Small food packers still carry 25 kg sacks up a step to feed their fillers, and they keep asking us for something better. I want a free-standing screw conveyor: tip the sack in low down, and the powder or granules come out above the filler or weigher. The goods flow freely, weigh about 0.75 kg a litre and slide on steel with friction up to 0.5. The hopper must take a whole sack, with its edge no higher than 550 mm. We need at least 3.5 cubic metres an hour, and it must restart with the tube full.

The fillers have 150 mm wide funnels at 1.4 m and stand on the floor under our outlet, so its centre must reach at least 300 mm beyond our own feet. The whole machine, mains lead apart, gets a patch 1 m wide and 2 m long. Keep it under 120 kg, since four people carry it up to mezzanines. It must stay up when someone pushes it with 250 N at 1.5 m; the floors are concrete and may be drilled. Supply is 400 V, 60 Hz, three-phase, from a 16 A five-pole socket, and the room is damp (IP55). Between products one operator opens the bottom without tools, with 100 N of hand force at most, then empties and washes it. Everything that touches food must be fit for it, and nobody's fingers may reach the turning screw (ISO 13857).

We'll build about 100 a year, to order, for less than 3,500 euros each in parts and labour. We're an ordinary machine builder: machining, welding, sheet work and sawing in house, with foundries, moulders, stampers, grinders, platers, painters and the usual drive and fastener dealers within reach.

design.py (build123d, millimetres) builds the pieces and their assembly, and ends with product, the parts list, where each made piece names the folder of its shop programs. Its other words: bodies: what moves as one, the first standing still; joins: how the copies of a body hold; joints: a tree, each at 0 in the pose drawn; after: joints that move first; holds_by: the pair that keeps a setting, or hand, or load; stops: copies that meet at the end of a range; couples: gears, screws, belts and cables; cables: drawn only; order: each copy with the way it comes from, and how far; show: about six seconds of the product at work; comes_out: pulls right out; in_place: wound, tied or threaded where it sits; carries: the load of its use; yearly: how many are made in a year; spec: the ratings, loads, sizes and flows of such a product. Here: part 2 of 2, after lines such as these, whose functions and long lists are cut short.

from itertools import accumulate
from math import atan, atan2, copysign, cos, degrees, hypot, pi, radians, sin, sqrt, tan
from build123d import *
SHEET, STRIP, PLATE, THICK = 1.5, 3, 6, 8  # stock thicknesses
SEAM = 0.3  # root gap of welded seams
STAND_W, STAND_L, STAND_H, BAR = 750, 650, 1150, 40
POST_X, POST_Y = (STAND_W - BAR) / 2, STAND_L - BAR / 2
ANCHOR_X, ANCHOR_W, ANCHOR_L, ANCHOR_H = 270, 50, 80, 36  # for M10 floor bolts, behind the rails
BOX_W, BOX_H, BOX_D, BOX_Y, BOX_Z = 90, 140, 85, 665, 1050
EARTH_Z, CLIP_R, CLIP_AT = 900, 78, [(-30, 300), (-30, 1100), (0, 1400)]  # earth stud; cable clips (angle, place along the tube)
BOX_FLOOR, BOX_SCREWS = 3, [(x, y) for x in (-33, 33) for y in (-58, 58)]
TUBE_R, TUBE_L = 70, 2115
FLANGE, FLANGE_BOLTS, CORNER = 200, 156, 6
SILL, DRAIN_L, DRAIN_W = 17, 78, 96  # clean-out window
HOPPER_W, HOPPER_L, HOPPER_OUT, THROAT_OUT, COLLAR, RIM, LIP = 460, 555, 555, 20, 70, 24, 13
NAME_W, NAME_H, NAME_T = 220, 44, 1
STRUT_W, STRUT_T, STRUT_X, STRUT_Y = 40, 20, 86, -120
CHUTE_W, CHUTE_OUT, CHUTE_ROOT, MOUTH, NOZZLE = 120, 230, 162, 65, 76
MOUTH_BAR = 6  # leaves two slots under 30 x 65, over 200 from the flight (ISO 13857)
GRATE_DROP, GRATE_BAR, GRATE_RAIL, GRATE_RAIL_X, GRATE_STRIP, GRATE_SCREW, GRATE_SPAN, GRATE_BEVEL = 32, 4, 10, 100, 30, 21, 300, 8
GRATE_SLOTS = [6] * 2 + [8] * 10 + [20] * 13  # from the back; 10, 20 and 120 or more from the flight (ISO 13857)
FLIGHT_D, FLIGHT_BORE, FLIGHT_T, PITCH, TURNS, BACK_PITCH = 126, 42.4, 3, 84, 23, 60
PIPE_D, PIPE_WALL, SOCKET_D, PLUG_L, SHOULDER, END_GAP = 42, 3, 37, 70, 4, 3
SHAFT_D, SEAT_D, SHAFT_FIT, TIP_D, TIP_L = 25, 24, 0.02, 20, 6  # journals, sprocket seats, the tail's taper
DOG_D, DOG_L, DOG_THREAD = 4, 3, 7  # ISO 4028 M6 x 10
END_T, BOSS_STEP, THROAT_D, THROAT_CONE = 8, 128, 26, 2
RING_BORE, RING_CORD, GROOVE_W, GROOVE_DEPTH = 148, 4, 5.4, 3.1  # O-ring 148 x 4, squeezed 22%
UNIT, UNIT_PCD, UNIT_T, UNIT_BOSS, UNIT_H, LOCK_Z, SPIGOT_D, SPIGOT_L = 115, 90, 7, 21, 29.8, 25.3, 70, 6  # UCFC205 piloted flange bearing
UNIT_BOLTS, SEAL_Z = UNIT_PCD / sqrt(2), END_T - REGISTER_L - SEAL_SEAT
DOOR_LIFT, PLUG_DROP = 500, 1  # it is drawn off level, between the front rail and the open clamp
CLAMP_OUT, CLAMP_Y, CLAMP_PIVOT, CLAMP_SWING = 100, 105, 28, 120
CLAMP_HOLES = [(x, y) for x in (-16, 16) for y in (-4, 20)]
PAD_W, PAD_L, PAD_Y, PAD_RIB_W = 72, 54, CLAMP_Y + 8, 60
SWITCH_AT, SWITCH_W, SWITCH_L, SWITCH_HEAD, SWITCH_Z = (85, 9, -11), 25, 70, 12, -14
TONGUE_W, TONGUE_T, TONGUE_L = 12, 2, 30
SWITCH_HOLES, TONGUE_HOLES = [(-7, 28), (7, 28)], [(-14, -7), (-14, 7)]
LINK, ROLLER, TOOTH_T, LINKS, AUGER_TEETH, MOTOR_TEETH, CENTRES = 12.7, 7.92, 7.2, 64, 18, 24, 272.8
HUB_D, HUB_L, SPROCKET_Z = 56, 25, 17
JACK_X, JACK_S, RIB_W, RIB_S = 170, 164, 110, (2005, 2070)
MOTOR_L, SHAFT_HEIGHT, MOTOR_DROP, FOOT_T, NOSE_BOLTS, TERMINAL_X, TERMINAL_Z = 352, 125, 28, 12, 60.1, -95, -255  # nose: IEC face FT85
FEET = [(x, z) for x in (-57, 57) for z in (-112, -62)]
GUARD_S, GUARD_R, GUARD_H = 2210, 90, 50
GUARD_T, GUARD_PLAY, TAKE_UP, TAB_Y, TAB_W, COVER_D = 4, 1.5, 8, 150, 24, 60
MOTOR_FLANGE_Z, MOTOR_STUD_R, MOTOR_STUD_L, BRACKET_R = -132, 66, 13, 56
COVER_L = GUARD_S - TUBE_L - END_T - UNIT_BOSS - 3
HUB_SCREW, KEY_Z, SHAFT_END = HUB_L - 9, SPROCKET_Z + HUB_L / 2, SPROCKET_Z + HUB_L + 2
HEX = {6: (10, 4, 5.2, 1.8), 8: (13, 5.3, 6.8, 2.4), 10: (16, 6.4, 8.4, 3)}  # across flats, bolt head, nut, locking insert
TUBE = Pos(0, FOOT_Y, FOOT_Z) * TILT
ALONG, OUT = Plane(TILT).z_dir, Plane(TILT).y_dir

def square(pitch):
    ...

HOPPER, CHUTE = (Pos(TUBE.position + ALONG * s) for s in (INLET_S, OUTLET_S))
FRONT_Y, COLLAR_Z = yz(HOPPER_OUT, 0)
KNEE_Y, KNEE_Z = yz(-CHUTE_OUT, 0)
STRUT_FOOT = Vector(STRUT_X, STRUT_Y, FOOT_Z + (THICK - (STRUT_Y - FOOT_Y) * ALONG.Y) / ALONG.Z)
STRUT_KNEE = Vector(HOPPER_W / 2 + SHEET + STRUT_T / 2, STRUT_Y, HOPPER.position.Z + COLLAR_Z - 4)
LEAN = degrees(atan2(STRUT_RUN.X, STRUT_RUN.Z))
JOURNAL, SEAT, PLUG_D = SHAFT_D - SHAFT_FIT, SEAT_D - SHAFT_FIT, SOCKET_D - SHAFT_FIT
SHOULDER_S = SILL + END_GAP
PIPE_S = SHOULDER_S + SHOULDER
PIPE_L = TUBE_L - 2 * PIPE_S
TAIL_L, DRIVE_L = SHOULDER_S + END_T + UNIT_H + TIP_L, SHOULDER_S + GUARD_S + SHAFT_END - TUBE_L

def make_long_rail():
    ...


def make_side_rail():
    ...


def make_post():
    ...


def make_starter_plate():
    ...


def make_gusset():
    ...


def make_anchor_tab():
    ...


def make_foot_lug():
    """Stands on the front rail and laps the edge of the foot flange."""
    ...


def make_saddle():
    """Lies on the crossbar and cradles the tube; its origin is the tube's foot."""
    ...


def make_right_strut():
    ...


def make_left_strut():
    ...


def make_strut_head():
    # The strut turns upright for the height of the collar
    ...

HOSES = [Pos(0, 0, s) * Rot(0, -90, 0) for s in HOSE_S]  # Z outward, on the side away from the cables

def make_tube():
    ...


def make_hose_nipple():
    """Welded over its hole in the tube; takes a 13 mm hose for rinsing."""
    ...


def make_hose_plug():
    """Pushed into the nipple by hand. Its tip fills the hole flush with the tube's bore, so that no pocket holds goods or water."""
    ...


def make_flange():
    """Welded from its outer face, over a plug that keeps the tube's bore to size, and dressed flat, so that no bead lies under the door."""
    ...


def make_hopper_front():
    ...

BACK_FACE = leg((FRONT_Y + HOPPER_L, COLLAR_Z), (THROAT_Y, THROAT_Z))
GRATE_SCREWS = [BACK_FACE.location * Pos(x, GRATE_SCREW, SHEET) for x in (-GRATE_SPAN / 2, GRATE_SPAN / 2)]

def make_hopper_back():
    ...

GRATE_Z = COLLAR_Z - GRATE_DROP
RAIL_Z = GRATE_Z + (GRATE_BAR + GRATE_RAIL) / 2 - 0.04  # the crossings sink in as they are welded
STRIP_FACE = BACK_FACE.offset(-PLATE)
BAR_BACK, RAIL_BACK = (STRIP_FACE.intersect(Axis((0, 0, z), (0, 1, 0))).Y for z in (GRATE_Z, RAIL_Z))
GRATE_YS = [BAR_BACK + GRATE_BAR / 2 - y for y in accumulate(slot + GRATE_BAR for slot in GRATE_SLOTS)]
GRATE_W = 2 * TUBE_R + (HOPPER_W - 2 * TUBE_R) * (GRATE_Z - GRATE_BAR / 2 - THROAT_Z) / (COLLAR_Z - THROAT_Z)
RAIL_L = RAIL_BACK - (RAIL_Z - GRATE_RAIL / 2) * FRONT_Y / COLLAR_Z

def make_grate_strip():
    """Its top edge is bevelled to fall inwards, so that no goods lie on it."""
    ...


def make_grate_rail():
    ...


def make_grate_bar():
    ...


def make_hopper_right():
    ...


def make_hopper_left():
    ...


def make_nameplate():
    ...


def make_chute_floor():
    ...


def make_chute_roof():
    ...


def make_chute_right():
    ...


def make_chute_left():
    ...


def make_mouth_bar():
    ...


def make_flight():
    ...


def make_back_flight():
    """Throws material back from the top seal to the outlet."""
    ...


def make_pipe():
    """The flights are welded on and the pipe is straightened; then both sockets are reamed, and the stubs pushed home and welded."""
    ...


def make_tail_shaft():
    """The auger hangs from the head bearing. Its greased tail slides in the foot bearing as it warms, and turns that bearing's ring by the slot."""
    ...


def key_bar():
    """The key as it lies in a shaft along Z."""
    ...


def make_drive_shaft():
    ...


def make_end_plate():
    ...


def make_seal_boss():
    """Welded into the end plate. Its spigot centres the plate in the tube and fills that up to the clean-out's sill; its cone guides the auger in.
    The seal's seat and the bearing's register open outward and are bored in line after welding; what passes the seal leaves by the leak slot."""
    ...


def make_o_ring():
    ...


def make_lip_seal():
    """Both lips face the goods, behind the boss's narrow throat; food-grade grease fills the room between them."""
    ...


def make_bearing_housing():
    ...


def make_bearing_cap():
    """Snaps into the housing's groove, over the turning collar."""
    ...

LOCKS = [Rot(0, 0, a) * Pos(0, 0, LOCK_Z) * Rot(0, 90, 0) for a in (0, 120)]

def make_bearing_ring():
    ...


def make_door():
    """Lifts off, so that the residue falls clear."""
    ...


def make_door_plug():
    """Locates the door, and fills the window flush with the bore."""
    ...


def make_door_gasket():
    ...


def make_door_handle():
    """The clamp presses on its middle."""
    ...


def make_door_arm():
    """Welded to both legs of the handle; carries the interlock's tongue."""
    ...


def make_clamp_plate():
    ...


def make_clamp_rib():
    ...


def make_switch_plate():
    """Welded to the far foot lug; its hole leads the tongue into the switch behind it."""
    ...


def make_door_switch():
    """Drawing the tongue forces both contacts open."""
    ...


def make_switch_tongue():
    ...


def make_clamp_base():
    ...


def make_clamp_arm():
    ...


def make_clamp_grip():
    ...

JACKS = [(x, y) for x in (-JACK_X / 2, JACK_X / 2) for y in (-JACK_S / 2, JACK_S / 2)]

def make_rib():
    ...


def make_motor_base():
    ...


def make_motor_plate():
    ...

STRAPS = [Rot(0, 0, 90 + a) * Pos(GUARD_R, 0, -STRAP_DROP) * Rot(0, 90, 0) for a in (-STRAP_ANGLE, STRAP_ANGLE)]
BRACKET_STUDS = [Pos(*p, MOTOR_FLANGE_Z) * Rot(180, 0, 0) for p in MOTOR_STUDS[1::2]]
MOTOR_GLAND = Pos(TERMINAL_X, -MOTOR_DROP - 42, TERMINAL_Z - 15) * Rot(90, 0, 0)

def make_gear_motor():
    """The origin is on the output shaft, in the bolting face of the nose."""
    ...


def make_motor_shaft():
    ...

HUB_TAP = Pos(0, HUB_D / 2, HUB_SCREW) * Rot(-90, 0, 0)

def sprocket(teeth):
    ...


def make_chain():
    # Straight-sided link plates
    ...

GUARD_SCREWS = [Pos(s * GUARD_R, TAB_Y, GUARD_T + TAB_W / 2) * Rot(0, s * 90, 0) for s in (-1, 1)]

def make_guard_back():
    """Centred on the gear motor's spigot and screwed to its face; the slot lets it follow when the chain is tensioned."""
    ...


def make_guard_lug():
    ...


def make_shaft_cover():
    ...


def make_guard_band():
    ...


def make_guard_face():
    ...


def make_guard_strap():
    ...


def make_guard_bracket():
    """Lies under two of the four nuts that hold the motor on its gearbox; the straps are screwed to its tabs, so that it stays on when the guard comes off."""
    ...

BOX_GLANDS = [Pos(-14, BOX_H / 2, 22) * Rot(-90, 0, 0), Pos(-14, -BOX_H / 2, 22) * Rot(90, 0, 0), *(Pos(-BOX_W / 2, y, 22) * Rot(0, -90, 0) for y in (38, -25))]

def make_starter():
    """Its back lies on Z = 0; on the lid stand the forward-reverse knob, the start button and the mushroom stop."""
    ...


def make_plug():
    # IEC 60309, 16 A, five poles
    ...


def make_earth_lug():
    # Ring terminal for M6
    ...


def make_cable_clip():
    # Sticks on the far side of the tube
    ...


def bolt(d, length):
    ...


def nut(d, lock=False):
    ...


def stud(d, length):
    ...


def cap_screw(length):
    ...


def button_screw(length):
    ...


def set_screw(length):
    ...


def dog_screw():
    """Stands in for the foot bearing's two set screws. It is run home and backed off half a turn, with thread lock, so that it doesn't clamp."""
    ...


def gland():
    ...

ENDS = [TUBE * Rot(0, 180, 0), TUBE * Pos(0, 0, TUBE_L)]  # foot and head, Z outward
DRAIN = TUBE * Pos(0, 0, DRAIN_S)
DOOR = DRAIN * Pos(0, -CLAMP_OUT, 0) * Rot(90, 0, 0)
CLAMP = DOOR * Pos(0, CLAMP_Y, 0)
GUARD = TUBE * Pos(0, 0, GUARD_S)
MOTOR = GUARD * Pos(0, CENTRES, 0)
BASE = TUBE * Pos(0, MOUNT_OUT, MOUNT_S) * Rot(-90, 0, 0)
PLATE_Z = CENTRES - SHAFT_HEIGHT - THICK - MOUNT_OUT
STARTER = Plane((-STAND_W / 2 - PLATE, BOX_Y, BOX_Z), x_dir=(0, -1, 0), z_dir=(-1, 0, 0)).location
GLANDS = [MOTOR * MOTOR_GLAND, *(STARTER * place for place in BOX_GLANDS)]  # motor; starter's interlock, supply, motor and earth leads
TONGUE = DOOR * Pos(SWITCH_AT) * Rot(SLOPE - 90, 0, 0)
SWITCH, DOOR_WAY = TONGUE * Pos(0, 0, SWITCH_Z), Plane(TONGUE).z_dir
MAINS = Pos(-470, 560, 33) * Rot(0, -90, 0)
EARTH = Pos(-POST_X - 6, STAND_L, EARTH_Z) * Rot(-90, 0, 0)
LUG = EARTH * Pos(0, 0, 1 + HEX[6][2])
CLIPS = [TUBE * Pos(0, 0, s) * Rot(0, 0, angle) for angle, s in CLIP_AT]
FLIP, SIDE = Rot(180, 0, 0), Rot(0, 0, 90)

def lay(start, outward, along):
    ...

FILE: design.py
if __name__ == "__main__":
    long_rail, side_rail, post, gusset, lug, head = make_long_rail(), make_side_rail(), make_post(), make_gusset(), make_foot_lug(), make_strut_head()
    flange, o_ring, end_plate, boss, seal = make_flange(), make_o_ring(), make_end_plate(), make_seal_boss(), make_lip_seal()

    housing, ring, helix, key, rib = make_bearing_housing(), make_bearing_ring(), make_flight(), key_bar(), make_rib()
    anchor, grate_rail, grate_bar, clamp_rib, strap, cable_gland = make_anchor_tab(), make_grate_rail(), make_grate_bar(), make_clamp_rib(), make_guard_strap(), gland()
    m10x20, m10x30, m10x60, m8x30, m6x16 = bolt(10, 20), bolt(10, 30), bolt(10, 60), bolt(8, 30), bolt(6, 16)
    m10, m8, lock10, lock8, lock6, guard_lug, clip = nut(10), nut(8), nut(10, True), nut(8, True), nut(6, True), make_guard_lug(), make_cable_clip()
    cap, button8, button30, grub6, grub16 = cap_screw(10), button_screw(8), button_screw(30), set_screw(6), set_screw(16)
    hose_nipple, hose_plug = make_hose_nipple(), make_hose_plug()
    assembly = Compound(children=[
        lay((-POST_X, BAR / 2, BAR / 2), (0, -1, 0), (1, 0, 0)) * long_rail,  # Long rail-1
        lay((-POST_X, POST_Y, BAR / 2), (0, 1, 0), (1, 0, 0)) * long_rail,  # Long rail-2
        lay((-POST_X, POST_Y, STAND_H - BAR / 2), (0, 0, 1), (1, 0, 0)) * long_rail,  # Long rail-3
        *[lay((s * POST_X, BAR / 2, BAR / 2), (s, 0, 0), (0, 1, 0)) * side_rail for s in (1, -1)],  # Side rail
        *[lay((s * POST_X, POST_Y, BAR), (s, 0, 0), (0, 0, 1)) * post for s in (1, -1)],  # Post
        *[lay((s * (POST_X + 13) + PLATE / 2, STAND_L - BAR, BAR), (0, -1, 0), (-1, 0, 0)) * gusset for s in (1, -1)],  # Gusset
        *[lay((x, 0, BAR), (0, 1, 0), (1, 0, 0)) * lug for x in (FLANGE / 2, -FLANGE / 2 - PLATE)],  # Foot lug
        *[Pos(x, y) * anchor for y in (BAR, STAND_L) for x in (-ANCHOR_X, ANCHOR_X)],  # Anchor tab
        Pos(TUBE.position) * make_saddle(),  # Saddle-1
        TUBE * make_tube(),  # Tube-1
        *[TUBE * place * hose_nipple for place in HOSES],  # Hose nipple
        *[TUBE * place * hose_plug for place in HOSES],  # Hose plug
        *[end * Pos(0, 0, -THICK) * flange for end in ENDS],  # Flange
        HOPPER * make_hopper_front(),  # Hopper front-1
        HOPPER * make_hopper_back(),  # Hopper back-1
        HOPPER * SIDE * make_hopper_right(),  # Hopper right-1
        HOPPER * SIDE * make_hopper_left(),  # Hopper left-1
        HOPPER * STRIP_FACE.location * Pos(0, GRATE_SCREW) * make_grate_strip(),  # Grate strip-1
        *[HOPPER * lay((x, RAIL_BACK - RAIL_L, RAIL_Z), (0, 0, 1), (0, 1, 0)) * grate_rail for x in (-GRATE_RAIL_X, GRATE_RAIL_X)],  # Grate rail
        *[HOPPER * Pos(-GRATE_W / 2, y, GRATE_Z) * Rot(0, 90, 0) * grate_bar for y in GRATE_YS],  # Grate bar
        *[HOPPER * place * button8 for place in GRATE_SCREWS],  # Grate screw
        HOPPER * Pos(0, FRONT_Y - SHEET, COLLAR_Z + 4 + NAME_H / 2) * Rot(90, 0, 0) * make_nameplate(),  # Nameplate-1
        Pos(STRUT_FOOT) * Rot(0, LEAN, 0) * make_right_strut(),  # Right strut-1
        Pos(-STRUT_X, STRUT_Y, STRUT_FOOT.Z) * Rot(0, -LEAN, 180) * make_left_strut(),  # Left strut-1
        *[lay((s * STRUT_KNEE.X, STRUT_Y, STRUT_KNEE.Z), (s, 0, 0), (0, 0, 1)) * head for s in (1, -1)],  # Strut head
        CHUTE * make_chute_floor(),  # Chute floor-1
        CHUTE * make_chute_roof(),  # Chute roof-1
        CHUTE * SIDE * make_chute_right(),  # Chute right-1
        CHUTE * SIDE * make_chute_left(),  # Chute left-1
        CHUTE * Pos(-MOUTH / 2, KNEE_Y + CHUTE_W / 2, KNEE_Z - NOZZLE + MOUTH_BAR / 2) * Rot(0, 90, 0) * make_mouth_bar(),  # Mouth bar-1
        *[DRAIN * Pos(0, 0, PAD_Y + z) * Rot(0, 0, 180) * clamp_rib for z in (-PAD_L / 2, PAD_L / 2 - STRIP)],  # Clamp rib
        DOOR * Pos(0, PAD_Y, -PLATE) * make_clamp_plate(),  # Clamp plate-1
        DRAIN * make_door(),  # Door-1
        DRAIN * Pos(0, 0, -PLUG_DROP) * make_door_plug(),  # Door plug-1
        DRAIN * make_door_gasket(),  # Door gasket-1
        DOOR * make_door_handle(),  # Door handle-1
        TONGUE * make_door_arm(),  # Door arm-1
        TONGUE * make_switch_tongue(),  # Switch tongue-1
        *[TONGUE * Pos(*p, TONGUE_T) * button8 for p in TONGUE_HOLES],  # Tongue screw
        SWITCH * make_switch_plate(),  # Switch plate-1
        SWITCH * make_door_switch(),  # Door switch-1
        *[SWITCH * Pos(*p, -SWITCH_W) * FLIP * button30 for p in SWITCH_HOLES],  # Switch screw
        CLAMP * make_clamp_base(),  # Clamp base-1
        CLAMP * make_clamp_arm(),  # Clamp arm-1
        CLAMP * make_clamp_grip(),  # Clamp grip-1
        *[CLAMP * Pos(*p, 3) * cap for p in CLAMP_HOLES],  # Clamp screw
        TUBE * Pos(0, 0, PIPE_S) * make_pipe(),  # Pipe-1
        *[TUBE * Pos(0, 0, PIPE_S + FLIGHT_T + k * PITCH) * helix for k in range(TURNS)],  # Flight
        TUBE * Pos(0, 0, PIPE_S + PIPE_L - 3 * FLIGHT_T - BACK_PITCH) * Rot(0, 0, 180) * make_back_flight(),  # Back flight-1
        ENDS[0] * Pos(0, 0, -SHOULDER_S) * make_tail_shaft(),  # Tail shaft-1
        ENDS[1] * Pos(0, 0, -SHOULDER_S) * make_drive_shaft(),  # Drive shaft-1
        *[end * end_plate for end in ENDS],  # End plate
        *[end * boss for end in ENDS],  # Seal boss
        *[end * Pos(0, 0, GROOVE_DEPTH / 2) * o_ring for end in ENDS],  # Flange seal
        *[end * Pos(0, 0, SEAL_Z) * seal for end in ENDS],  # Lip seal

        *[end * Pos(*p, END_T) * m10x30 for end in ENDS for p in square(FLANGE_BOLTS)],  # Flange bolt
        *[end * Pos(*p, -THICK) * FLIP * lock10 for end in ENDS for p in square(FLANGE_BOLTS)],  # Flange nut
        *[end * Pos(0, 0, END_T) * housing for end in ENDS],  # Bearing housing
        *[end * Pos(0, 0, END_T) * ring for end in ENDS],  # Bearing ring
        *[end * Pos(*p, END_T + UNIT_T) * m10x20 for end in ENDS for p in square(UNIT_BOLTS)],  # Bearing bolt
        ENDS[0] * Pos(0, 0, END_T) * make_bearing_cap(),  # Bearing cap-1
        *[ENDS[1] * Pos(0, 0, END_T) * lock * Pos(0, 0, JOURNAL / 2 + 6) * grub6 for lock in LOCKS],  # Bearing set screw
        ENDS[0] * Pos(0, 0, END_T) * LOCKS[0] * Pos(0, 0, SHAFT_D / 2 + DOG_THREAD) * dog_screw(),  # Dog screw-1
        *[TUBE * Pos(0, 0, s) * rib for s in RIB_S],  # Rib
        BASE * make_motor_base(),  # Motor base-1
        BASE * Pos(0, 0, PLATE_Z) * make_motor_plate(),  # Motor plate-1
        *[BASE * Pos(*p) * FLIP * m10x60 for p in JACKS],  # Jack bolt
        *[BASE * Pos(*p, z) * m10 for z in (THICK, PLATE_Z - HEX[10][2], PLATE_Z + THICK) for p in JACKS],  # Jack nut
        MOTOR * make_gear_motor(),  # Gear motor-1
        MOTOR * make_motor_shaft(),  # Motor shaft-1
        *[MOTOR * Pos(x, -SHAFT_HEIGHT - THICK, z) * Rot(90, 0, 0) * m8x30 for x, z in FEET],  # Motor bolt
        *[MOTOR * Pos(x, FOOT_T - SHAFT_HEIGHT, z) * Rot(-90, 0, 0) * lock8 for x, z in FEET],  # Motor nut
        *[axis * Pos(0, 0, KEY_Z) * key for axis in (GUARD, MOTOR)],  # Key
        GUARD * Pos(0, 0, SPROCKET_Z) * sprocket(AUGER_TEETH),  # Auger sprocket-1
        MOTOR * Pos(0, 0, SPROCKET_Z) * sprocket(MOTOR_TEETH),  # Motor sprocket-1
        *[axis * Pos(0, SEAT / 2 + 16, SPROCKET_Z + HUB_SCREW) * Rot(-90, 0, 0) * grub16 for axis in (GUARD, MOTOR)],  # Hub set screw
        GUARD * Pos(0, 0, SPROCKET_Z + TOOTH_T / 2) * make_chain(),  # Chain-1
        GUARD * make_guard_back(),  # Guard back-1
        *[GUARD * place * Pos(0, 0, -SHEET - SEAM - PLATE) * guard_lug for place in GUARD_SCREWS],  # Guard lug
        GUARD * Pos(0, 0, -COVER_L) * make_shaft_cover(),  # Shaft cover-1
        GUARD * make_guard_band(),  # Guard band-1
        GUARD * Pos(0, 0, GUARD_H) * make_guard_face(),  # Guard face-1
        *[MOTOR * place * strap for place in STRAPS],  # Guard strap
        *[MOTOR * Pos(*p, GUARD_T) * m6x16 for p in square(NOSE_BOLTS)],  # Guard bolt
        MOTOR * make_guard_bracket(),  # Guard bracket-1

        *[MOTOR * place * Pos(0, 0, GUARD_T) * m8 for place in BRACKET_STUDS],  # Bracket nut
        *[GUARD * place * button8 for place in GUARD_SCREWS],  # Guard screw
        *[MOTOR * place * Pos(0, 0, GUARD_T) * button8 for place in STRAPS],  # Guard screw
        STARTER * make_starter(),  # Starter-1
        STARTER * Pos(0, 0, -PLATE) * make_starter_plate(),  # Starter plate-1
        *[STARTER * Pos(*p, BOX_FLOOR) * button8 for p in BOX_SCREWS],  # Starter screw
        *[place * cable_gland for place in GLANDS],  # Gland
        EARTH * stud(6, 16),  # Earth stud-1
        EARTH * Pos(0, 0, 1) * nut(6),  # Earth nut-1
        LUG * make_earth_lug(),  # Earth lug-1
        LUG * Pos(0, 0, 1) * lock6,  # Earth lock nut-1
        *[place * clip for place in CLIPS],  # Cable clip
        MAINS * make_plug(),  # Plug-1
    ])


def spot(place, *point):
    return list((place * Pos(*point)).position)


def way(place, *direction):
    return list((place * Pos(*direction)).position - place.position)


def copies(name, count, first=1):
    return [f"{name}-{k}" for k in range(first, first + count)]


def put(names, direction, travel):
    return {"put": names.split(", ") if isinstance(names, str) else names, "from": list(direction), "travel": travel}


def sideways(nuts, place, *moves):
    """Four nuts that come in from the side and then run onto their bolts. moves: (lift, way in) of the two on the +X side."""
    return [{"put": [name], "path": [way(place, *lift), way(place, side * x, y, z)]} for name, (lift, (x, y, z)), side in zip(nuts, 2 * moves, (-1, -1, 1, 1))]


def made(names, material="stainless steel 304", finish="stainless steel"):
    return {name: {"folder": name.lower().replace(" ", "_"), "material": material, "finish": finish} for name in names.split(", ")}


def tapped(d, pitch, places, depth):
    return [{"male": False, "d": d, "pitch": pitch, "from": spot(p, 0, 0, 0), "to": spot(p, 0, 0, -depth)} for p in places]


def stainless(name):
    return {"bought": name, "material": "stainless steel 304", "finish": "stainless steel"}


def weld_stud(d, pitch, length):
    return {**stainless(f"weld stud ISO 13918 M{d} x {length}"), "threads": [{"male": True, "d": d, "pitch": pitch, "from": [0, 0, 1], "to": [0, 0, length]}]}


def welds(*pairs):
    """TIG seams (a stud weld for the stud, resistance welds where the grate's bars cross) between the first copy of each line and each of the others."""
    return [[first, other, "weld"] for first, *others in (pair.split(", ") for pair in pairs) for other in others]


def cable(d, *points):
    """points: (place, point, direction)."""
    return {"d": d, "finish": "black rubber", "through": [["frame", spot(place, *at), way(place, *to)] for place, at, to in points]}


def plate_steps(k, lift):
    """End plate at the foot (0) or the head (1). It comes from the motor's side, lift off its place, which at the foot clears the floor."""
    n = k + 1
    return [{"group": f"end {n}", "steps": [{"put": [f"End plate-{n}"]}, *(put(f"{name}-{n}", way(ENDS[k], 0, 0, -1), 25) for name in ("Seal boss", "Flange seal"))]},
            {"put": [f"@end {n}"], "path": [way(ENDS[k], 0, 0, lift), list(OUT * 300)]}, put(copies("Flange bolt", 4, 4 * k + 1), way(ENDS[k], 0, 0, 1), 31),
            *sideways(copies("Flange nut", 4, 4 * k + 1), ENDS[k], ((0, 0, -15), (200, 0, 0) if k else (0, -150, -40)), ((0, 0, -15), (200, 0, 0) if k else (0, 200, 0)))]


def bearing_steps(k, length):
    """Seal and bearing go on from outside, over the journal of that length; they are renewed the same way, with the auger in place."""
    n, tip = k + 1, length - SHOULDER_S + 0.5
    return [{"put": names, "path": [way(ENDS[k], 0, 0, tip - z), list(OUT * 300)]}
            for names, z in (([f"Lip seal-{n}"], SEAL_Z), ([f"Bearing housing-{n}", f"Bearing ring-{n}"], END_T - SPIGOT_L))
            ] + [put(copies("Bearing bolt", 4, 4 * k + 1), way(ENDS[k], 0, 0, 1), 21)]


GEAR_MOTOR = "helical gear motor 0.55 kW 400 V 60 Hz three-phase IP55, 7.5:1, 233 rpm, foot mounted with output face FT85"
TOGGLE, BEARING = "vertical toggle clamp 2.2 kN, stainless", "piloted flange bearing unit UCFC205"
INTERLOCK = "tongue-operated safety interlock switch with coded tongue, two positively opening contacts (IEC 60947-5-1, ISO 14119), 230 V, IP67"
REVERSER = ("enclosed reversing motor starter 400 V, IP55: breaker 1.6 A for overload and short circuit, 230 V undervoltage release, "
            "start button, latching emergency stop, forward-reverse switch that springs back from reverse (hold to run)")
RIGHT, LEFT, BACK, FRONT, ABOVE, BELOW = (1, 0, 0), (-1, 0, 0), (0, 1, 0), (0, -1, 0), (0, 0, 1), (0, 0, -1)
CROSSBAR = Pos(0, STAND_L, STAND_H)
FLIGHTS, GRATE_BARS = copies("Flight", TURNS), copies("Grate bar", len(GRATE_SLOTS))
AUGER = ["Pipe-1", *FLIGHTS, "Back flight-1", "Tail shaft-1", "Drive shaft-1"]

product = {
    "name": "Inclined screw conveyor with hopper",
    "yearly": 100,
    "pieces": {
        **made("Long rail, Side rail, Post, Starter plate, Gusset, Foot lug, Anchor tab, Saddle, Right strut, Left strut, Strut head, Tube, Flange, End plate, Seal boss"),
        **made("Hopper front, Hopper back, Hopper right, Hopper left, Chute floor, Chute roof, Chute right, Chute left, Mouth bar, Hose nipple"),
        **made("Grate strip, Grate rail, Grate bar, Clamp rib, Clamp plate, Door, Door plug, Door handle, Door arm, Switch plate"),
        **made("Pipe, Flight, Back flight, Tail shaft, Drive shaft, Rib, Motor base, Motor plate"),
        **made("Guard band, Guard face", "steel DC01", "#f2b230 paint"),
        **made("Guard strap, Guard bracket", "mild steel S235", "#f2b230 paint"),
        **made("Guard back, Guard lug, Shaft cover", "mild steel S235", "black paint"),
        **made("Nameplate", "aluminium 5052-H32", "black paint"),
        **made("Door gasket", "foam", "white foam"),  # closed-cell EPDM sponge of a food grade
        "Gear motor": {"bought": GEAR_MOTOR, "finish": "#5d7f8f paint", "material": "cast iron", "grams": 14000,
                       "threads": tapped(6, 1, [Pos(*p) for p in square(NOSE_BOLTS)], 16) + tapped(16, 1.5, [MOTOR_GLAND], 12)
                       + [{**thread, "male": True} for thread in tapped(8, 1.25, BRACKET_STUDS, -MOTOR_STUD_L)]},
        "Motor shaft": {"bought": GEAR_MOTOR, "finish": "steel", "material": "steel C45"},
        "Auger sprocket": {"bought": "sprocket 08A, 18 teeth, bore 24 with keyway", "finish": "blackened steel", "material": "steel C45", "threads": tapped(6, 1, [HUB_TAP], 16)},
        "Motor sprocket": {"bought": "sprocket 08A, 24 teeth, bore 24 with keyway", "finish": "blackened steel", "material": "steel C45", "threads": tapped(6, 1, [HUB_TAP], 16)},
        "Chain": {"bought": "roller chain 08A (No. 40), 64 links", "finish": "steel", "material": "steel C45"},
        "Key": {"bought": "parallel key DIN 6885 A 8 x 7 x 22", "finish": "steel", "material": "steel C45"},
        "Bearing housing": {"bought": BEARING, "finish": "#1f3530 paint", "material": "cast iron", "grams": 800},
        "Bearing ring": {"bought": BEARING, "finish": "steel", "material": "bearing steel 100Cr6", "threads": tapped(6, 1, [p * Pos(0, 0, 17) for p in LOCKS], 4.5)},
        "Lip seal": {"bought": "rotary shaft seal 25 x 40 x 7 for dry running in food, two PTFE lips in an FKM case", "finish": "black rubber", "material": "rubber FKM"},
        "Flange seal": {"bought": "ORING 148x4", "finish": "black rubber", "material": "rubber FKM"},
        "Hose plug": {"bought": "push-in rubber plug for an 8 mm bore, food grade, stem cut to 31 mm", "finish": "black rubber", "material": "rubber FKM"},
        "Bearing cap": {"bought": "closed end cover for a 205 flange unit", "finish": "black plastic", "material": "PP"},
        "Clamp base": stainless(TOGGLE),
        "Clamp arm": stainless(TOGGLE),
        "Clamp grip": {"bought": TOGGLE, "finish": "#c8342a plastic", "material": "PVC"},
        "Starter": {"bought": REVERSER, "finish": "#9fb2b8 plastic", "material": "PC V0", "grams": 900, "threads": tapped(16, 1.5, BOX_GLANDS, 12)},
        "Door switch": {"bought": INTERLOCK, "finish": "black plastic", "material": "PA6-GF30 V0", "grams": 90},
        "Switch tongue": stainless(INTERLOCK),
        "Plug": {"bought": "plug IEC 60309 3P+N+E 400 V 16 A", "finish": "grey plastic", "material": "PA6", "grams": 180},
        "Gland": {"bought": "GLAND M16", "finish": "grey plastic"},
        "Earth lug": {"bought": "ring terminal M6, 6 mm2", "finish": "tin", "material": "copper"},
        "Cable clip": {"bought": "self-adhesive cable clip 9 mm", "finish": "grey plastic", "material": "PA6"},
        "Earth stud": weld_stud(6, 1, 16),
        "Flange bolt": stainless("ISO4017 M10x30"), "Jack bolt": stainless("ISO4017 M10x60"), "Motor bolt": stainless("ISO4017 M8x30"), "Bearing bolt": stainless("ISO4017 M10x20"),
        "Flange nut": stainless("ISO7040 M10"), "Jack nut": stainless("ISO4032 M10"), "Motor nut": stainless("ISO7040 M8"),
        "Earth nut": stainless("ISO4032 M6"), "Earth lock nut": stainless("ISO7040 M6"),
        # Screws in tapped metal take thread-locking compound
        "Guard bolt": stainless("ISO4017 M6x16"), "Clamp screw": stainless("ISO4762 M6x10"), "Guard screw": stainless("ISO7380 M5x8"),
        "Bracket nut": stainless("ISO4032 M8"), "Switch screw": stainless("ISO7380 M5x30"), "Tongue screw": stainless("ISO7380 M5x8"),
        "Grate screw": stainless("ISO7380 M5x8"), "Starter screw": stainless("ISO7380 M5x8"), "Hub set screw": {"bought": "ISO4026 M6x16"},
        "Bearing set screw": {"bought": "ISO4026 M6x6"},
        "Dog screw": {"bought": "dog point set screw ISO 4028 M6 x 10", "finish": "blackened steel", "material": "alloy steel 42CrMo4",
                      "threads": [{"male": True, "d": 6, "pitch": 1, "from": [0, 0, 0], "to": [0, 0, -DOG_THREAD]}]},
    },
    "bodies": {
        "frame": [],
        "motor": ["Motor shaft-1", "Key-2", "Motor sprocket-1", "Hub set screw-2"],
        "auger": [*AUGER, "Key-1", "Auger sprocket-1", "Hub set screw-1", *copies("Bearing ring", 2), *copies("Bearing set screw", 2), "Dog screw-1"],
        "door": ["Door-1", "Door plug-1", "Door gasket-1", "Door handle-1", "Door arm-1", "Switch tongue-1", *copies("Tongue screw", 2)],
        "clamp": ["Clamp arm-1", "Clamp grip-1"],
    },
    "joins": [
        *welds("Side rail-1, Long rail-1, Long rail-2, Post-1, Gusset-1", "Side rail-2, Long rail-1, Long rail-2, Post-2, Gusset-2",
               "Post-1, Long rail-2, Long rail-3, Gusset-1", "Post-2, Long rail-2, Long rail-3, Gusset-2, Starter plate-1, Earth stud-1",
               "Long rail-1, Foot lug-1, Foot lug-2, Anchor tab-1, Anchor tab-2", "Long rail-2, Anchor tab-3, Anchor tab-4",
               "Saddle-1, Long rail-3, Tube-1", "Flange-1, Foot lug-1, Foot lug-2, Right strut-1, Left strut-1",
               "Tube-1, Flange-1, Flange-2, Hopper front-1, Hopper back-1, Clamp rib-1, Clamp rib-2, Rib-1, Rib-2",
               "Tube-1, Chute floor-1, Chute roof-1, Chute right-1, Chute left-1, Hose nipple-1, Hose nipple-2",
               "Hopper right-1, Hopper front-1, Hopper back-1, Strut head-1", "Hopper left-1, Hopper front-1, Hopper back-1, Strut head-2",
               "Right strut-1, Strut head-1", "Left strut-1, Strut head-2",
               "Chute right-1, Chute floor-1, Chute roof-1, Mouth bar-1", "Chute left-1, Chute floor-1, Chute roof-1, Mouth bar-1",
               "Clamp plate-1, Clamp rib-1, Clamp rib-2", "Door-1, Door plug-1, Door handle-1", "Door handle-1, Door arm-1", "Foot lug-2, Switch plate-1",
               "End plate-1, Seal boss-1", "End plate-2, Seal boss-2", "Motor base-1, Rib-1, Rib-2",
               "Guard band-1, Guard face-1, Guard strap-1, Guard strap-2", "Guard back-1, Guard lug-1, Guard lug-2, Shaft cover-1",
               ", ".join(AUGER), *(f"{a}, {b}" for a, b in zip(FLIGHTS, FLIGHTS[1:])),
               *(", ".join([rail, "Grate strip-1", *GRATE_BARS]) for rail in copies("Grate rail", 2))),
        ["Nameplate-1", "Hopper front-1", "glue"], ["Door gasket-1", "Door-1", "glue"], *([clip, "Tube-1", "glue"] for clip in copies("Cable clip", len(CLIPS))),
        ["Lip seal-1", "Seal boss-1", "press"], ["Lip seal-2", "Seal boss-2", "press"], ["Bearing cap-1", "Bearing housing-1", "snap"],
        ["Hose plug-1", "Hose nipple-1", "press"], ["Hose plug-2", "Hose nipple-2", "press"],
    ],
    # The jacking nuts set the motor 7 nearer to the tube or 8 further from it; that setting is drawn fixed
    "joints": [
        {"name": "motor", "type": "hinge", "on": "frame", "moves": "motor", "at": spot(MOTOR, 0, 0, 0), "axis": list(-ALONG)},
        {"name": "auger", "type": "hinge", "on": "frame", "moves": "auger", "at": spot(GUARD, 0, 0, 0), "axis": list(-ALONG)},
        # The clamp's handle, link and arm are a four-bar that locks over centre and stops itself at both ends; here they turn as one
        {"name": "clamp", "type": "hinge", "on": "frame", "moves": "clamp", "at": spot(CLAMP, 0, 0, CLAMP_PIVOT), "axis": RIGHT,
         "range": [0, CLAMP_SWING], "holds_by": ["Clamp base-1", "Clamp arm-1"]},
        {"name": "door", "type": "slide", "on": "frame", "moves": "door", "at": spot(DOOR, 0, 0, 0), "axis": list(DOOR_WAY),
         "range": [0, DOOR_LIFT], "comes_out": True, "after": {"clamp": CLAMP_SWING}, "holds_by": ["Clamp arm-1", "Door handle-1"]},
    ],
    "stops": [{"joint": "door", "at": 0, "between": ["Door gasket-1", "Tube-1"]}, {"joint": "clamp", "at": 0, "between": ["Clamp arm-1", "Door handle-1"]}],
    "couples": [{"follows": "auger", "drive": "motor", "between": ["Auger sprocket-1", "Motor sprocket-1"], "belt": "Chain-1"}],
    "cables": [
        # Starter to motor: three phases and earth, in the order that turns the auger clockwise as seen from the head; reverse swaps two
        cable(8, (GLANDS[0], (0, 0, -12), ABOVE), (GLANDS[0], (0, 0, 25), ABOVE), (TUBE, (-45, 135, 1915), (1, -0.3, -0.5)), (TUBE, (-12, 92, 1830), (0.1, -0.3, -1)),
              (TUBE, (5, 76, 1735), (0.4, 0, -1)), (TUBE, (60, 58, 1570), (0.1, -0.1, -1)), *((CLIPS[2], (CLIP_R, 0, z), BELOW) for z in (12, -12)),
              (CROSSBAR, (-150, 25, -10), (-1, 0.1, -0.3)), (CROSSBAR, (-300, 80, -40), (-1, 0.5, -0.1)), (CROSSBAR, (-372, 115, -54), LEFT), (GLANDS[3], (0, 0, 25), BELOW), (GLANDS[3], (0, 0, -12), BELOW)),
        # Supply: three phases, neutral and earth
        cable(9, (GLANDS[2], (0, 0, -12), ABOVE), (GLANDS[2], (0, 0, 25), ABOVE), (CROSSBAR, (-384, -8, -450), BELOW), (CROSSBAR, (-384, -8, -1000), BELOW), (MAINS, (0, 0, 0), ABOVE)),
        # Door switch: both contacts in series with the undervoltage release. Nothing bridges them: the tube is run back with the door shut.
        cable(5, (SWITCH, (0, SWITCH_L - SWITCH_HEAD + 18, -SWITCH_W / 2), BACK), (TUBE, (76, -28, 190), (-0.1, 0, 1)), *((clip, (CLIP_R, 0, z), ABOVE) for clip in CLIPS[:2] for z in (-12, 12)),
              (CROSSBAR, (-120, -20, -55), (-0.6, 1, 0.1)), (CROSSBAR, (-220, 7, -30), LEFT), (CROSSBAR, (-340, 7, -8), (-1, 0, 0.8)),
              (CROSSBAR, (-382, 22, 14), LEFT), (GLANDS[1], (0, 0, 25), BELOW), (GLANDS[1], (0, 0, -12), BELOW)),
        # Earth wire of the welded frame
        cable(5, (GLANDS[4], (0, 0, -12), ABOVE), (GLANDS[4], (0, 0, 25), ABOVE), (CROSSBAR, (-398, 104, -155), BELOW), (LUG, (0, -21, 3), BACK)),
    ],
    "order": [
        {"put": ["Long rail-1", "Long rail-2"]}, put("Side rail-1", RIGHT, 60), put("Side rail-2", LEFT, 60), put("Post-1, Post-2", ABOVE, 30),
        put("Long rail-3", ABOVE, 60), put("Gusset-1, Gusset-2", FRONT, 30), put("Starter plate-1", LEFT, 10), put("Earth stud-1", BACK, 10), put(copies("Anchor tab", 4), BACK, 10),
        {"group": "casing", "steps": [
            {"put": ["Tube-1"]}, put("Flange-1", -ALONG, 20), put("Flange-2", ALONG, 20),
            put(copies("Clamp rib", 2), -OUT, 30), put("Clamp plate-1", -OUT, 30),
            put("Hopper front-1", OUT, 80), put("Hopper back-1", OUT, 80), put("Hopper right-1", RIGHT, 60), put("Hopper left-1", LEFT, 60),
            put("Strut head-1, Strut head-2", BELOW, 40), put("Right strut-1", (1, 2, -0.3), 40), put("Left strut-1", (-1, 2, -0.3), 40),
            put("Chute floor-1", -OUT, 60), put("Chute roof-1", -OUT, 60), put("Chute right-1", RIGHT, 40), put("Mouth bar-1", LEFT, 40), put("Chute left-1", LEFT, 40),
            put("Rib-1, Rib-2", OUT, 40), put("Motor base-1", OUT, 30), put(copies("Hose nipple", 2), RIGHT, 20)]},
        put("Saddle-1", ABOVE, 20), put("@casing", OUT, 150), put("Foot lug-1", RIGHT, 20), put("Foot lug-2", LEFT, 20), put("Switch plate-1", DOOR_WAY, 100),
        {"group": "auger", "steps": [{"put": ["Pipe-1"]}, *(put([f], ALONG, PIPE_L - k * PITCH) for k, f in enumerate(FLIGHTS)), put("Back flight-1", ALONG, 80),
                                     put("Tail shaft-1", -ALONG, PLUG_L + 5), put("Drive shaft-1", ALONG, PLUG_L + 5)]},
        *plate_steps(0, SILL + 1), put("@auger", ALONG, TUBE_L + 100), *plate_steps(1, DRIVE_L), *bearing_steps(0, TAIL_L), *bearing_steps(1, DRIVE_L),

        *(put([name], way(ENDS[1] * lock, 0, 0, 1), 10) for name, lock in zip(copies("Bearing set screw", 2), LOCKS)), put("Dog screw-1", way(ENDS[0] * LOCKS[0], 0, 0, 1), 10),
        {"put": ["Bearing cap-1"], "path": [list(ALONG * -23), list(OUT * 200)]},
        {"group": "grate", "steps": [{"put": ["Grate strip-1"]}, put(copies("Grate rail", 2), FRONT, 10), put(GRATE_BARS, BELOW, 10)]},
        put("@grate", ABOVE, 200), put(copies("Grate screw", 2), BACK_FACE.z_dir, 12),
        {"put": ["Door switch-1"], "path": [[0, 0, 60], [0, 200, 0]]}, {"put": copies("Switch screw", 2), "path": [[0, -32, 0], [0, 0, 60], [0, 200, 0]]},
        {"group": "door", "steps": [{"put": ["Door-1"]}, put("Door plug-1", OUT, 10), put("Door handle-1", -OUT, 10), put("Door arm-1", LEFT, 10),
                                    put("Door gasket-1", OUT, 10), put("Switch tongue-1", DOOR_WAY, 35), put(copies("Tongue screw", 2), DOOR_WAY, 10)]},
        put("@door", DOOR_WAY, DOOR_LIFT),
        {"group": "clamp", "steps": [{"put": ["Clamp base-1", "Clamp arm-1", "Clamp grip-1"]}]}, put("@clamp", -OUT, 20), put(copies("Clamp screw", 4), -OUT, 15),
        put(copies("Jack bolt", 4), -OUT, 62), put(copies("Jack nut", 4), OUT, 60), put(copies("Jack nut", 4, 5), OUT, 60),
        {"group": "drive", "steps": [{"put": ["Gear motor-1", "Motor shaft-1"]}, put("Motor plate-1", -OUT, 20), put(copies("Motor bolt", 4), -OUT, 35),
                                     *sideways(copies("Motor nut", 4), MOTOR, *[((0, 11, 0), (200, 0, 0))] * 2), put("Gland-1", -OUT, 12),
                                     *({"put": names, "path": [list(ALONG * -lift), list(OUT * 100)]} for names, lift in ((["Guard bracket-1"], 14), (copies("Bracket nut", 2), 10)))]},
        put("@drive", OUT, 60), put(copies("Jack nut", 4, 9), OUT, 25),
        {"group": "back", "steps": [{"put": ["Guard back-1"]}, put(copies("Guard lug", 2), ALONG, 10), put("Shaft cover-1", -ALONG, 10)]},
        put("@back", ALONG, 110), put(copies("Guard bolt", 4), ALONG, 20), put("Key-1, Key-2", LEFT, 10),
        put("Auger sprocket-1, Motor sprocket-1", ALONG, 40), put("Hub set screw-1, Hub set screw-2", OUT, 20), {"put": ["Chain-1"], "in_place": "opened"},
        {"group": "guard", "steps": [{"put": ["Guard band-1"]}, put("Guard face-1", ALONG, 10), put("Guard strap-1, Guard strap-2", OUT, 10)]},
        put("@guard", ALONG, 150), *(put([f"Guard screw-{3 + k}"], way(MOTOR * p, 0, 0, 1), 20) for k, p in enumerate(STRAPS)),
        put("Guard screw-1", RIGHT, 12), put("Guard screw-2", LEFT, 12),
        put("Starter-1", LEFT, 20), put(copies("Starter screw", 4), LEFT, BOX_D + 10), put("Gland-2", ABOVE, 12), put("Gland-3", BELOW, 12), put("Gland-4, Gland-5", BACK, 12), put("Plug-1", LEFT, 20),
        *(put(f"Earth {name}-1", BACK, 20) for name in ("nut", "lug", "lock nut")), put(copies("Cable clip", len(CLIPS)), LEFT, 20), put("Nameplate-1", FRONT, 20),
        put(copies("Hose plug", 2), RIGHT, 35),
    ],
    "show": [{"move": {"motor": 1080}, "seconds": 3, "steady": True}, {"move": {"motor": 720}, "seconds": 1, "steady": True},
             {"move": {"clamp": CLAMP_SWING}, "seconds": 0.6}, {"move": {"door": DOOR_LIFT / 2}, "seconds": 0.6}, {"move": {"door": 0}, "seconds": 0.5}, {"move": {"clamp": 0}, "seconds": 0.5}],
    "carries": [{"on": ["Hopper front-1", *copies("Grate rail", 2)], "newtons": 320}],  # a full hopper: 43 litres at 0.75 kg a litre
    "spec": {"volts": 400, "watts": 550, "ip": 55, "grams": 105000, "size": [None, 1750, 2225], "loads": [{"joint": "motor", "newton_metres": 22}],
             "flows": [{"of": "powder", "bar": 0, "in": spot(HOPPER, 0, FRONT_Y + HOPPER_L / 2, COLLAR_Z), "bore": GRATE_SLOTS[-1],
                        "out": spot(CHUTE, 0, KNEE_Y + CHUTE_W / 2 + MOUTH / 4, KNEE_Z - NOZZLE / 2)}]},
}
